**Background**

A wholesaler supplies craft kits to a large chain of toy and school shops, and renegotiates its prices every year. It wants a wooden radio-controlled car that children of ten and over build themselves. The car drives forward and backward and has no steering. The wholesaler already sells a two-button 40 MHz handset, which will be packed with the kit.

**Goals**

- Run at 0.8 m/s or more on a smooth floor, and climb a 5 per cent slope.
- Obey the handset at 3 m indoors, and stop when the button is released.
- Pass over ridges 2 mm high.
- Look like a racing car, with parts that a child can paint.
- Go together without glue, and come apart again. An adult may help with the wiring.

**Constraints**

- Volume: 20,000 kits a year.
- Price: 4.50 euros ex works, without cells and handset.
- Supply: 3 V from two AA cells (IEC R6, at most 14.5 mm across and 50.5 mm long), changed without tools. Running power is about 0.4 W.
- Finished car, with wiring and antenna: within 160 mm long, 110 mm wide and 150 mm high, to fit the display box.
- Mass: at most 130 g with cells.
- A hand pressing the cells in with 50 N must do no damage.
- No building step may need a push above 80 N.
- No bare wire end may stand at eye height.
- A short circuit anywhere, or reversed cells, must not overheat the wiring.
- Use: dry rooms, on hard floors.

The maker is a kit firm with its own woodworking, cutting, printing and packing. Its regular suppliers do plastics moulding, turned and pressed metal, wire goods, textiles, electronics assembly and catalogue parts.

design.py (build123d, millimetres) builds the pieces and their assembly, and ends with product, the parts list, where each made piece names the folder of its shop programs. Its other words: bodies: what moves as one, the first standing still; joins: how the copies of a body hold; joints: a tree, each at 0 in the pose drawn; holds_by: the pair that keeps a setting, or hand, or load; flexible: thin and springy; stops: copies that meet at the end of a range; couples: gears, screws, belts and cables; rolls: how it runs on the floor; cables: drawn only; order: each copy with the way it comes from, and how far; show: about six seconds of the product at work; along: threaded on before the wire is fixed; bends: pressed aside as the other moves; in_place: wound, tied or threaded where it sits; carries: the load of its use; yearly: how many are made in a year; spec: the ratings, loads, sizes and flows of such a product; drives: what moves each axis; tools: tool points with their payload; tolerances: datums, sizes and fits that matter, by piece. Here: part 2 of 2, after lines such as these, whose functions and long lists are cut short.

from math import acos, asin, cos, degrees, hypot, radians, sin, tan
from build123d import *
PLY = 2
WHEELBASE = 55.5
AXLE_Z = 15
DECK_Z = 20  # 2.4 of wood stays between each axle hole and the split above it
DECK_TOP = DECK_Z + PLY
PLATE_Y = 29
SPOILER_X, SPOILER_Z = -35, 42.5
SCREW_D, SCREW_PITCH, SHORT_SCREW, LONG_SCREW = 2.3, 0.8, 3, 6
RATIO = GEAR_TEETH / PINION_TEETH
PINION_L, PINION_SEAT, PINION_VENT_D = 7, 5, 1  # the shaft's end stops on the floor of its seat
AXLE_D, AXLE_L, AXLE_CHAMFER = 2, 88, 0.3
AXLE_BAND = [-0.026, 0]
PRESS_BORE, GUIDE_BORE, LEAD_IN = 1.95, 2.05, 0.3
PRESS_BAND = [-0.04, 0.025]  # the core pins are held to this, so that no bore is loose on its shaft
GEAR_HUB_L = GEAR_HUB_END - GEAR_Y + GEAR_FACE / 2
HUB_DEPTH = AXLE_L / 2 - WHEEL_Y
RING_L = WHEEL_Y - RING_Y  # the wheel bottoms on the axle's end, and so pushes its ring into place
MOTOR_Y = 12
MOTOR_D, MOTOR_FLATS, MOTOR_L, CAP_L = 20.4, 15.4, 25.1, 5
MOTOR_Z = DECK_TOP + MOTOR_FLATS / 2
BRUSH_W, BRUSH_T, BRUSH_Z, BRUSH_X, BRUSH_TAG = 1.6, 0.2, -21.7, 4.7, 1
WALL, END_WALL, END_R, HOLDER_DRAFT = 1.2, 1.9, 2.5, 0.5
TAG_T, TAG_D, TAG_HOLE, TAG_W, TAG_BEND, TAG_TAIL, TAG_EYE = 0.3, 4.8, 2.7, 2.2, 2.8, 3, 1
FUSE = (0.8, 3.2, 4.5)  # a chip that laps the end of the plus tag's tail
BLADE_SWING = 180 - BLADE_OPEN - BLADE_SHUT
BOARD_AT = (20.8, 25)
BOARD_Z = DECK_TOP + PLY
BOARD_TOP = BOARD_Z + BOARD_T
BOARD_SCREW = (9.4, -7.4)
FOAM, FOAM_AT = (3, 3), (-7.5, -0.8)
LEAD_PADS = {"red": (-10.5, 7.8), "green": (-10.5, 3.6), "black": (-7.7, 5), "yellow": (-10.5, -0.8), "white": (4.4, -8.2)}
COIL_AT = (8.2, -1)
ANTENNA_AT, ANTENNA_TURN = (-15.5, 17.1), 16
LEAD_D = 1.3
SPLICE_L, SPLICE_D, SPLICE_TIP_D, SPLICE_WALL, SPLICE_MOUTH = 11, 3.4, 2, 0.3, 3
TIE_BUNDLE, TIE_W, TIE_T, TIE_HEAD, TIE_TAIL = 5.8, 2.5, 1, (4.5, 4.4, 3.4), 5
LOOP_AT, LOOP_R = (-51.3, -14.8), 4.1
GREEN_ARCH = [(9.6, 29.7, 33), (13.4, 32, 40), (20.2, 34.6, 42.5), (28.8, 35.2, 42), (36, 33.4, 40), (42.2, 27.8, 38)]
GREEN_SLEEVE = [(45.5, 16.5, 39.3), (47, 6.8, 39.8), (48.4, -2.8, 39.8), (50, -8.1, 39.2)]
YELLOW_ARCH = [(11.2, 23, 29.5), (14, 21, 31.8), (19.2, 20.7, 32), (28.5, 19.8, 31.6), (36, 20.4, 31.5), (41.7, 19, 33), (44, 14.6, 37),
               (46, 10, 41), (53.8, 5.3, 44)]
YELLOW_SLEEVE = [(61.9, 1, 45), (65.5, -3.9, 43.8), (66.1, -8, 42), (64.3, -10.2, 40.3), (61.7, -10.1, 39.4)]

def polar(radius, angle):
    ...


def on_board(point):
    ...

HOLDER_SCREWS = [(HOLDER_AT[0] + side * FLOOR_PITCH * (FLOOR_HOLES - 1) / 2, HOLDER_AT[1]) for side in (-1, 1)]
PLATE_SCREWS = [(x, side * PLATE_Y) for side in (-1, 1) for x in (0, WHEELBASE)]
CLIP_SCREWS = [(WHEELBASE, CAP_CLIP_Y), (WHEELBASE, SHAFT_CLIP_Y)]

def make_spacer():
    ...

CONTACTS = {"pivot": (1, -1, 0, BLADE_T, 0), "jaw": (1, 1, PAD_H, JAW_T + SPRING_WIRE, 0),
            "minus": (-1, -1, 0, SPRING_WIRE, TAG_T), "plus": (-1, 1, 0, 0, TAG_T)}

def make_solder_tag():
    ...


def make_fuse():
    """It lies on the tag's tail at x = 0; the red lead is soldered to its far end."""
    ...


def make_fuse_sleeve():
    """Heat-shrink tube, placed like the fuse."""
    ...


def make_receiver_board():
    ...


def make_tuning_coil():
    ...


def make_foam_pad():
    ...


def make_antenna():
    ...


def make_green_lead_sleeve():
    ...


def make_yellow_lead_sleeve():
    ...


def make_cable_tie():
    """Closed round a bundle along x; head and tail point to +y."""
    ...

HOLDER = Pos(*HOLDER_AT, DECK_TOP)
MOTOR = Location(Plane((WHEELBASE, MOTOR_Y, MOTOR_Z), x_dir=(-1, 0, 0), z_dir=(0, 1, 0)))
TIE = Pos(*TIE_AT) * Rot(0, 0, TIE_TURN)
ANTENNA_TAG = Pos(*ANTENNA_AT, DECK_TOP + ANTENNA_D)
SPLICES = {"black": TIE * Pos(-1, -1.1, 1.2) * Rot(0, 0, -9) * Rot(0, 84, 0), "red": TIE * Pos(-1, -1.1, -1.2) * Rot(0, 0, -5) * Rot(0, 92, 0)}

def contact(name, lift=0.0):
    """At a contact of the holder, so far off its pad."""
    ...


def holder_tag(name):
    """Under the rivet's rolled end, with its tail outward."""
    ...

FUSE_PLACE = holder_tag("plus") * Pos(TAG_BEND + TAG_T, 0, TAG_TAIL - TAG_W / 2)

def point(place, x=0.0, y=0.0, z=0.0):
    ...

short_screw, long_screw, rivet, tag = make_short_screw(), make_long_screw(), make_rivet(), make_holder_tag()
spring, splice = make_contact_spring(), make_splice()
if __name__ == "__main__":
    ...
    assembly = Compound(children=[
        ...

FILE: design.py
        contact("minus") * spring,  # Contact spring-2
        *[contact(name, CONTACTS[name][3]) * rivet for name in CONTACTS],  # Contact rivet
        *[holder_tag(name) * tag for name in ("minus", "plus")],  # Holder tag
        FUSE_PLACE * make_fuse(),  # Fuse-1
        FUSE_PLACE * make_fuse_sleeve(),  # Fuse sleeve-1
        ANTENNA_TAG * make_solder_tag(),  # Solder tag-1
        Pos(*BOARD_AT, BOARD_Z) * make_receiver_board(),  # Receiver board-1
        Pos(*on_board(COIL_AT), BOARD_TOP) * make_tuning_coil(),  # Tuning coil-1
        Pos(*on_board(BOARD_SCREW), DECK_TOP) * make_spacer(),  # Board spacer-1
        Pos(*on_board(FOAM_AT), DECK_TOP) * make_foam_pad(),  # Foam pad-1
        Pos(*ANTENNA_AT, DECK_TOP) * Rot(0, 0, ANTENNA_TURN) * make_antenna(),  # Antenna-1
        *[Pos(x, y, DECK_TOP) * short_screw for x, y in PLATE_SCREWS],  # Short screw
        *[Pos(x, y, DECK_Z) * Rot(180, 0, 0) * short_screw for x, y in CLIP_SCREWS],  # Short screw
        *[Pos(SPOILER_X, side * PLATE_Y, SPOILER_Z + PLY) * long_screw for side in (-1, 1)],  # Long screw
        Pos(*on_board(BOARD_SCREW), BOARD_TOP) * long_screw,  # Long screw-3
        ANTENNA_TAG * Pos(0, 0, TAG_T) * long_screw,  # Long screw-4
        *[Pos(x, y, DECK_TOP + WALL) * long_screw for x, y in HOLDER_SCREWS],  # Long screw
        make_green_lead_sleeve(),  # Green lead sleeve-1
        make_yellow_lead_sleeve(),  # Yellow lead sleeve-1
        *[place * splice for place in SPLICES.values()],  # Splice
        TIE * make_cable_tie(),  # Cable tie-1
    ])


def lead(colour, points, start=None, end=None):
    """An insulated 26 AWG lead through these points; start and end are its headings at the terminals."""
    path = [Vector(p) for p in points]
    legs = [(b - a).normalized() for a, b in zip(path, path[1:])]
    ways = [Vector(start) if start else legs[0], *(a + b for a, b in zip(legs, legs[1:])), Vector(end) if end else legs[-1]]
    return {"d": LEAD_D, "finish": f"{colour} plastic", "through": [["chassis", tuple(p), tuple(w.normalized())] for p, w in zip(path, ways)]}


def pad(colour):
    return (*on_board(LEAD_PADS[colour]), BOARD_TOP)


def tag_eye(place):
    return point(place, TAG_BEND + TAG_T / 2, 0, TAG_TAIL - TAG_W / 2)


def slack(splice_name, side, radius, height, in_tie):
    """From the cable tie round the loop at the tail and into a splice."""
    loop = [(LOOP_AT[0] + x, LOOP_AT[1] + y, height) for x, y in (polar(radius, angle) for angle in (315, 260, 205))]
    mouth = [point(SPLICES[splice_name], 0, side * LEAD_D / 2, SPLICE_L), point(SPLICES[splice_name], z=SPLICE_L / 2), point(SPLICES[splice_name])]
    return [point(TIE, -TIE_W, *in_tie), point(TIE, TIE_W / 2, *in_tie), *loop, *mouth]


def tapping_screw(length, grams):
    return {"bought": f"self-tapping screw PB {SCREW_D} x {length}, cross-recessed pan head, flat end", "material": "steel", "finish": "nickel", "grams": grams,
            "threads": [{"male": True, "d": SCREW_D, "pitch": -SCREW_PITCH, "from": [0, 0, 0], "to": [0, 0, -length]}]}


def press_band(land_end):
    return {"features": [{"at": [0, 0, land_end - LEAD_IN], "d": PRESS_BORE, "size": PRESS_BAND}]}


def copies(name, *numbers):
    return [f"{name}-{n}" for n in numbers]


UP = (0, 0, 1)
MOTOR_NAME = "small brushed DC motor 130, 3 V, 3600 rpm, shaft 2 x 11.8"  # 23 g in all
MOTOR_FIXED = ["Motor can-1", "Motor end cap-1", "Motor brush retainer-1", "Motor bush-1", *copies("Motor magnet", 1, 2), *copies("Motor brush terminal", 1, 2)]
MOTOR_TURNING = ["Motor rotor-1", "Motor commutator-1", *copies("Motor winding", 1, 2, 3)]
HOLDER_NAME = "battery holder 2 x AA with knife switch, 61.5 x 33 x 15, leads, 0.75 A resettable fuse sleeved on plus tag, 3 V"  # 7 g in all
HOLDER_PARTS = ["Battery holder-1", "Switch blade-1", "Switch jaw-1", *copies("Contact spring", 1, 2), *copies("Contact rivet", 1, 2, 3, 4), *copies("Holder tag", 1, 2),
                "Fuse-1", "Fuse sleeve-1"]
WOOD = {"material": "plywood", "finish": "maple"}  # bare basswood with laser-browned edges

product = {
    "name": "Plywood radio-controlled toy car",
    "yearly": 20000,
    "pieces": {
        "Deck": {"folder": "deck", **WOOD},
        "Side plate": {"folder": "side_plate", **WOOD},
        "Spoiler": {"folder": "spoiler", **WOOD},
        "Cap clip": {"folder": "cap_clip", **WOOD},
        "Shaft clip": {"folder": "shaft_clip", **WOOD},
        "Board spacer": {"folder": "board_spacer", **WOOD},
        "Pinion": {"folder": "pinion", "material": "PA6", "finish": "white plastic"},
        "Axle gear": {"folder": "axle_gear", "material": "PP", "finish": "#f28c14 plastic"},
        "Axle": {"folder": "axle", "material": "steel C45", "finish": "nickel"},  # hard-drawn wire
        "Retaining ring": {"folder": "retaining_ring", "material": "PP", "finish": "#f28c14 plastic"},
        "Wheel": {"folder": "wheel", "material": "PP", "finish": "black plastic"},
        "Antenna": {"folder": "antenna", "material": "stainless spring steel 301", "finish": "stainless steel"},
        "Receiver board": {"folder": "receiver_board", "material": "FR4", "finish": "#8c2c14 plastic"},
        "Motor can": {"bought": MOTOR_NAME, "material": "steel", "finish": "zinc steel", "grams": 6.7},
        "Motor end cap": {"bought": MOTOR_NAME, "material": "PA6", "finish": "#f7930f plastic", "grams": 1.2},
        "Motor brush retainer": {"bought": MOTOR_NAME, "material": "PA6", "finish": "#b9b0a8 plastic", "grams": 0.02},
        "Motor bush": {"bought": MOTOR_NAME, "material": "sintered bronze", "finish": "bronze", "grams": 0.25},
        "Motor magnet": {"bought": MOTOR_NAME, "material": "ferrite", "finish": "dark grey plastic", "grams": 2.9},
        "Motor brush terminal": {"bought": MOTOR_NAME, "material": "phosphor bronze", "finish": "copper", "grams": 0.03},
        "Motor rotor": {"bought": MOTOR_NAME, "material": "steel", "finish": "steel", "grams": 5.7},
        "Motor winding": {"bought": MOTOR_NAME, "material": "copper", "finish": "copper", "grams": 1.05},
        "Motor commutator": {"bought": MOTOR_NAME, "material": "copper", "finish": "copper", "grams": 0.4},
        "Battery holder": {"bought": HOLDER_NAME, "material": "PP", "finish": "black plastic", "grams": 5},
        "Switch blade": {"bought": HOLDER_NAME, "material": "spring steel", "finish": "nickel", "grams": 0.6},
        "Switch jaw": {"bought": HOLDER_NAME, "material": "stainless spring steel 301", "finish": "nickel", "grams": 0.07, "flexible": True},
        "Contact spring": {"bought": HOLDER_NAME, "material": "spring steel", "finish": "nickel", "grams": 0.27, "flexible": True},
        "Contact rivet": {"bought": HOLDER_NAME, "material": "brass C260", "finish": "brass", "grams": 0.12},
        "Holder tag": {"bought": HOLDER_NAME, "material": "brass, tinned", "finish": "tinned", "grams": 0.06},
        "Fuse": {"bought": HOLDER_NAME, "material": "FR4", "finish": "dark grey plastic", "grams": 0.03},
        "Fuse sleeve": {"bought": HOLDER_NAME, "material": "LDPE", "finish": "black rubber", "grams": 0.02, "flexible": True},
        "Tuning coil": {"bought": "slug-tuned coil 7 x 7, 0.4 to 0.7 uH, for 40 MHz", "material": "PA6", "finish": "#c2a27c plastic", "grams": 0.5},
        "Solder tag": {"bought": "solder tag M2.5, short tail bent up 90 deg", "material": "brass, tinned", "finish": "tinned", "grams": 0.06},
        "Foam pad": {"bought": "double-sided foam tape pad 3 x 3 x 2", "material": "foam", "finish": "white plastic", "grams": 0.01},
        "Short screw": tapping_screw(SHORT_SCREW, grams=0.28),
        "Long screw": tapping_screw(LONG_SCREW, grams=0.38),
        "Green lead sleeve": {"bought": "heat-shrink sleeve 3 x 25", "material": "LDPE", "finish": "black rubber", "grams": 0.05, "flexible": True},
        "Yellow lead sleeve": {"bought": "heat-shrink sleeve 3 x 17", "material": "LDPE", "finish": "black rubber", "grams": 0.05, "flexible": True},
        "Splice": {"bought": "heat-shrink splice sleeve 4 x 11", "material": "LDPE", "finish": "black rubber", "grams": 0.05, "flexible": True},
        "Cable tie": {"bought": "cable tie 2.5 x 100, nylon, 80 N", "material": "pa66", "finish": "natural white nylon", "grams": 0.15, "flexible": True},
    },
    "tolerances": {"Wheel": press_band(HUB_DEPTH), "Retaining ring": press_band(RING_L), "Axle gear": press_band(GEAR_HUB_L), "Pinion": press_band(PINION_SEAT),
                   "Axle": {"features": [{"at": [AXLE_D / 2, 0, 0], "size": AXLE_BAND}]}},
    "bodies": {
        "chassis": ["Deck-1"],
        "front wheels": ["Axle-1", "Axle gear-1", *copies("Wheel", 1, 2), *copies("Retaining ring", 1, 2)],
        "rear wheels": ["Axle-2", *copies("Wheel", 3, 4), *copies("Retaining ring", 3, 4)],
        "rotor": ["Pinion-1", *MOTOR_TURNING],
        "blade": ["Switch blade-1"],
    },
    "joins": [
        ["Pinion-1", "Motor rotor-1", "press"],
        ["Axle gear-1", "Axle-1", "press"],
        *[[f"{name}-{n}", f"Axle-{(n + 1) // 2}", "press"] for name in ("Wheel", "Retaining ring") for n in (1, 2, 3, 4)],
        *[["Cable tie-1", splice, "tie"] for splice in copies("Splice", 1, 2)],
        ["Tuning coil-1", "Receiver board-1", "solder"],
        ["Foam pad-1", "Deck-1", "glue"],  # on both faces it is the tape's own adhesive
        ["Foam pad-1", "Receiver board-1", "glue"],
    ],
    "joints": [
        {"name": "front axle", "type": "hinge", "on": "chassis", "moves": "front wheels", "at": [WHEELBASE, 0, AXLE_Z], "axis": [0, 1, 0]},
        {"name": "rear axle", "type": "hinge", "on": "chassis", "moves": "rear wheels", "at": [0, 0, AXLE_Z], "axis": [0, 1, 0]},
        {"name": "motor shaft", "type": "hinge", "on": "chassis", "moves": "rotor", "at": [WHEELBASE, MOTOR_Y, MOTOR_Z], "axis": [0, 1, 0]},
        {"name": "knife switch", "type": "hinge", "on": "chassis", "moves": "blade", "at": point(contact("pivot")), "axis": [-1, 0, 0],
         "range": [0, BLADE_SWING], "holds_by": ["Contact rivet-1", "Switch blade-1"]},
    ],
    "stops": [
        {"joint": "knife switch", "at": 0, "between": ["Switch blade-1", "Battery holder-1"]},
        {"joint": "knife switch", "at": BLADE_SWING, "between": ["Switch blade-1", "Battery holder-1"]},
    ],
    "bends": [["Switch jaw-1", "Switch blade-1"]],
    "couples": [{"follows": "motor shaft", "drive": "front axle", "ratio": -RATIO, "between": ["Pinion-1", "Axle gear-1"]}],
    "rolls": {"along": [1, 0, 0], "driven_by": "front axle",
              "wheels": [["front axle", "Wheel-1"], ["front axle", "Wheel-2"], ["rear axle", "Wheel-3"], ["rear axle", "Wheel-4"]]},
    # A catalogue 130 motor gives 0.59 mN m at 2900 rpm and 3.5 mN m stalled; the mesh passes on 90%.
    "drives": [{"joint": "front axle", "by": ["Motor can-1", "Motor rotor-1"], "rated": 0.0025, "peak": 0.015, "speed": 3625, "brake": False}],
    "tools": [{"on": "Battery holder-1", "at": point(HOLDER, z=WALL), "payload_kg": 0.046}],
    "carries": [{"on": ["Battery holder-1"], "newtons": 0.5}],  # the cells' weight
    # One rail: 3 V from two AA cells, 0.12 A running and 0.53 A stalled, on 26 AWG leads (2 A).
    # Minus tag > right cell > pivot rivet > blade > jaw > left cell > plus tag: the knife switch cuts everything.
    # Red and black: F1 on the plus tag, and the minus tag > splices at the tail > J1 and J2 of the receiver.
    # F1, a resettable fuse of 0.75 A, trips at 1.5 A and so covers all supply and motor leads, also with reversed cells.
    # Motor: the H-bridge Q2 to Q5 (4 A; the decoder alone switches its gates) > J3, green, and J4, yellow > the brush terminals, with 100 nF across J3 and J4. It stops when the radio signal ends.
    # Antenna: its eye > tag > white > J5 > the super-regenerative stage and decoder U1. No brake, encoder or sensor.
    "cables": [
        lead("#12a38a", [pad("green"), *GREEN_ARCH, *GREEN_SLEEVE, point(MOTOR, BRUSH_X, MOTOR_FLATS / 2 + BRUSH_TAG, BRUSH_Z)], UP),
        lead("#f7c512", [pad("yellow"), *YELLOW_ARCH, *YELLOW_SLEEVE, point(MOTOR, -BRUSH_X, MOTOR_FLATS / 2 + BRUSH_TAG, BRUSH_Z)], UP),
        lead("white", [pad("white"), (23.3, 17.4, 29.8), (18.5, 18.5, 31.6), (12.5, 18.5, 31), (5, 18, 27), (-5, 17.3, 24.8), tag_eye(ANTENNA_TAG)], UP),
        lead("#c8161e", [pad("red"), (8.2, 30.4, 30), (3.5, 26, 32), (-4, 21.5, 34), (-10.5, 17.8, 34), (-16.5, 15.3, 32.5), (-23, 9.5, 29.5), (-33, 2.5, 26),
                         *slack("red", -1, LOOP_R, 23.8, (1.9, 0.7))], UP),
        lead("black", [pad("black"), (11.5, 29, 30), (7.5, 27.5, 33), (2, 26, 34.2), (-8, 23, 34), (-15, 18.8, 32.7), (-22.5, 13, 30.8), (-33, 3.5, 27.5),
                       *slack("black", 1, LOOP_R, 26.3, (0.9, 1.9))], UP),
        lead("#c8161e", [point(FUSE_PLACE, FUSE[0] / 2, 0, FUSE[2]), (-29, 1.2, 26.3), (-34, -0.5, 23.9),
                         *slack("red", 1, LOOP_R, 22.4, (1.9, -0.7))], (-1, 0, 0)),
        lead("black", [tag_eye(holder_tag("minus")), (-22.5, -3.8, 28), (-28, -0.6, 23.8), (-34, 0.8, 22.5),
                       *slack("black", -1, LOOP_R + LEAD_D, 22, (0.9, -1.9))]),
    ],
    "order": [
        {"group": "motor", "steps": [
            {"put": MOTOR_FIXED + MOTOR_TURNING},
            {"put": ["Cap clip-1"], "from": [0, -1, 0], "travel": 10},
            {"put": ["Shaft clip-1"], "from": [0, 1, 0], "travel": 20},
            {"put": ["Pinion-1"], "from": [0, 1, 0], "travel": 10},
        ]},
        {"group": "receiver", "steps": [
            {"put": ["Receiver board-1"]},
            {"put": ["Tuning coil-1"], "from": UP, "travel": 10},
        ]},
        {"group": "running gear", "steps": [  # the side plates' tabs can't bear the push that seats the gear, so it goes on first
            {"put": ["Axle-1"]},
            {"put": ["Axle gear-1"], "from": [0, 1, 0], "travel": 25},
            {"put": ["Side plate-2"], "from": [0, 1, 0], "travel": 20},
            {"put": ["Side plate-1"], "from": [0, -1, 0], "travel": 20},
        ]},
        {"put": ["Deck-1"]},
        {"put": ["@motor"], "from": UP, "travel": 20},
        {"put": copies("Short screw", 5, 6), "from": [0, 0, -1], "travel": 10},
        {"put": ["@running gear"], "from": [0, 0, -1], "travel": 30},
        {"put": copies("Short screw", 1, 2, 3, 4), "from": UP, "travel": 25},
        {"put": ["Board spacer-1", "Foam pad-1"], "from": UP, "travel": 20},
        {"put": ["@receiver"], "from": UP, "travel": 25},
        {"put": ["Long screw-3"], "from": UP, "travel": 25},
        {"put": ["Antenna-1"], "from": UP, "travel": 25},
        {"put": ["Solder tag-1"], "from": UP, "travel": 25},
        {"put": ["Long screw-4"], "from": UP, "travel": 25},
        {"put": HOLDER_PARTS, "from": UP, "travel": 25},
        {"put": copies("Long screw", 5, 6), "from": UP, "travel": 25},
        {"put": ["Axle-2"], "from": [0, -1, 0], "travel": 90},
        {"put": copies("Retaining ring", 1, 3), "from": [0, -1, 0], "travel": 20},
        {"put": copies("Retaining ring", 2, 4), "from": [0, 1, 0], "travel": 20},
        {"put": copies("Wheel", 1, 3), "from": [0, -1, 0], "travel": 15},
        {"put": copies("Wheel", 2, 4), "from": [0, 1, 0], "travel": 15},
        {"put": ["Green lead sleeve-1", "Yellow lead sleeve-1"], "in_place": "threaded"},  # these and the splices are slid on and then shrunk
        {"put": ["Splice-2"], "in_place": "threaded"},
        {"put": ["Splice-1"], "in_place": "threaded"},
        {"put": ["Cable tie-1"], "in_place": "tied"},
        {"put": ["Spoiler-1"], "from": UP, "travel": 15},
        {"put": copies("Long screw", 1, 2), "from": UP, "travel": 15},
    ],
    "show": [
        {"move": {"knife switch": BLADE_SWING}, "seconds": 1},
        {"move": {"front axle": 540}, "seconds": 2},
        {"move": {"front axle": 0}, "seconds": 2},
        {"move": {"knife switch": 0}, "seconds": 1},
    ],
    "spec": {"grams": 70, "volts": 3, "watts": 0.4,
             "loads": [{"on": "Battery holder-1", "newtons": 50, "way": [0, 0, -1]}]},  # a hand that presses the cells in
}
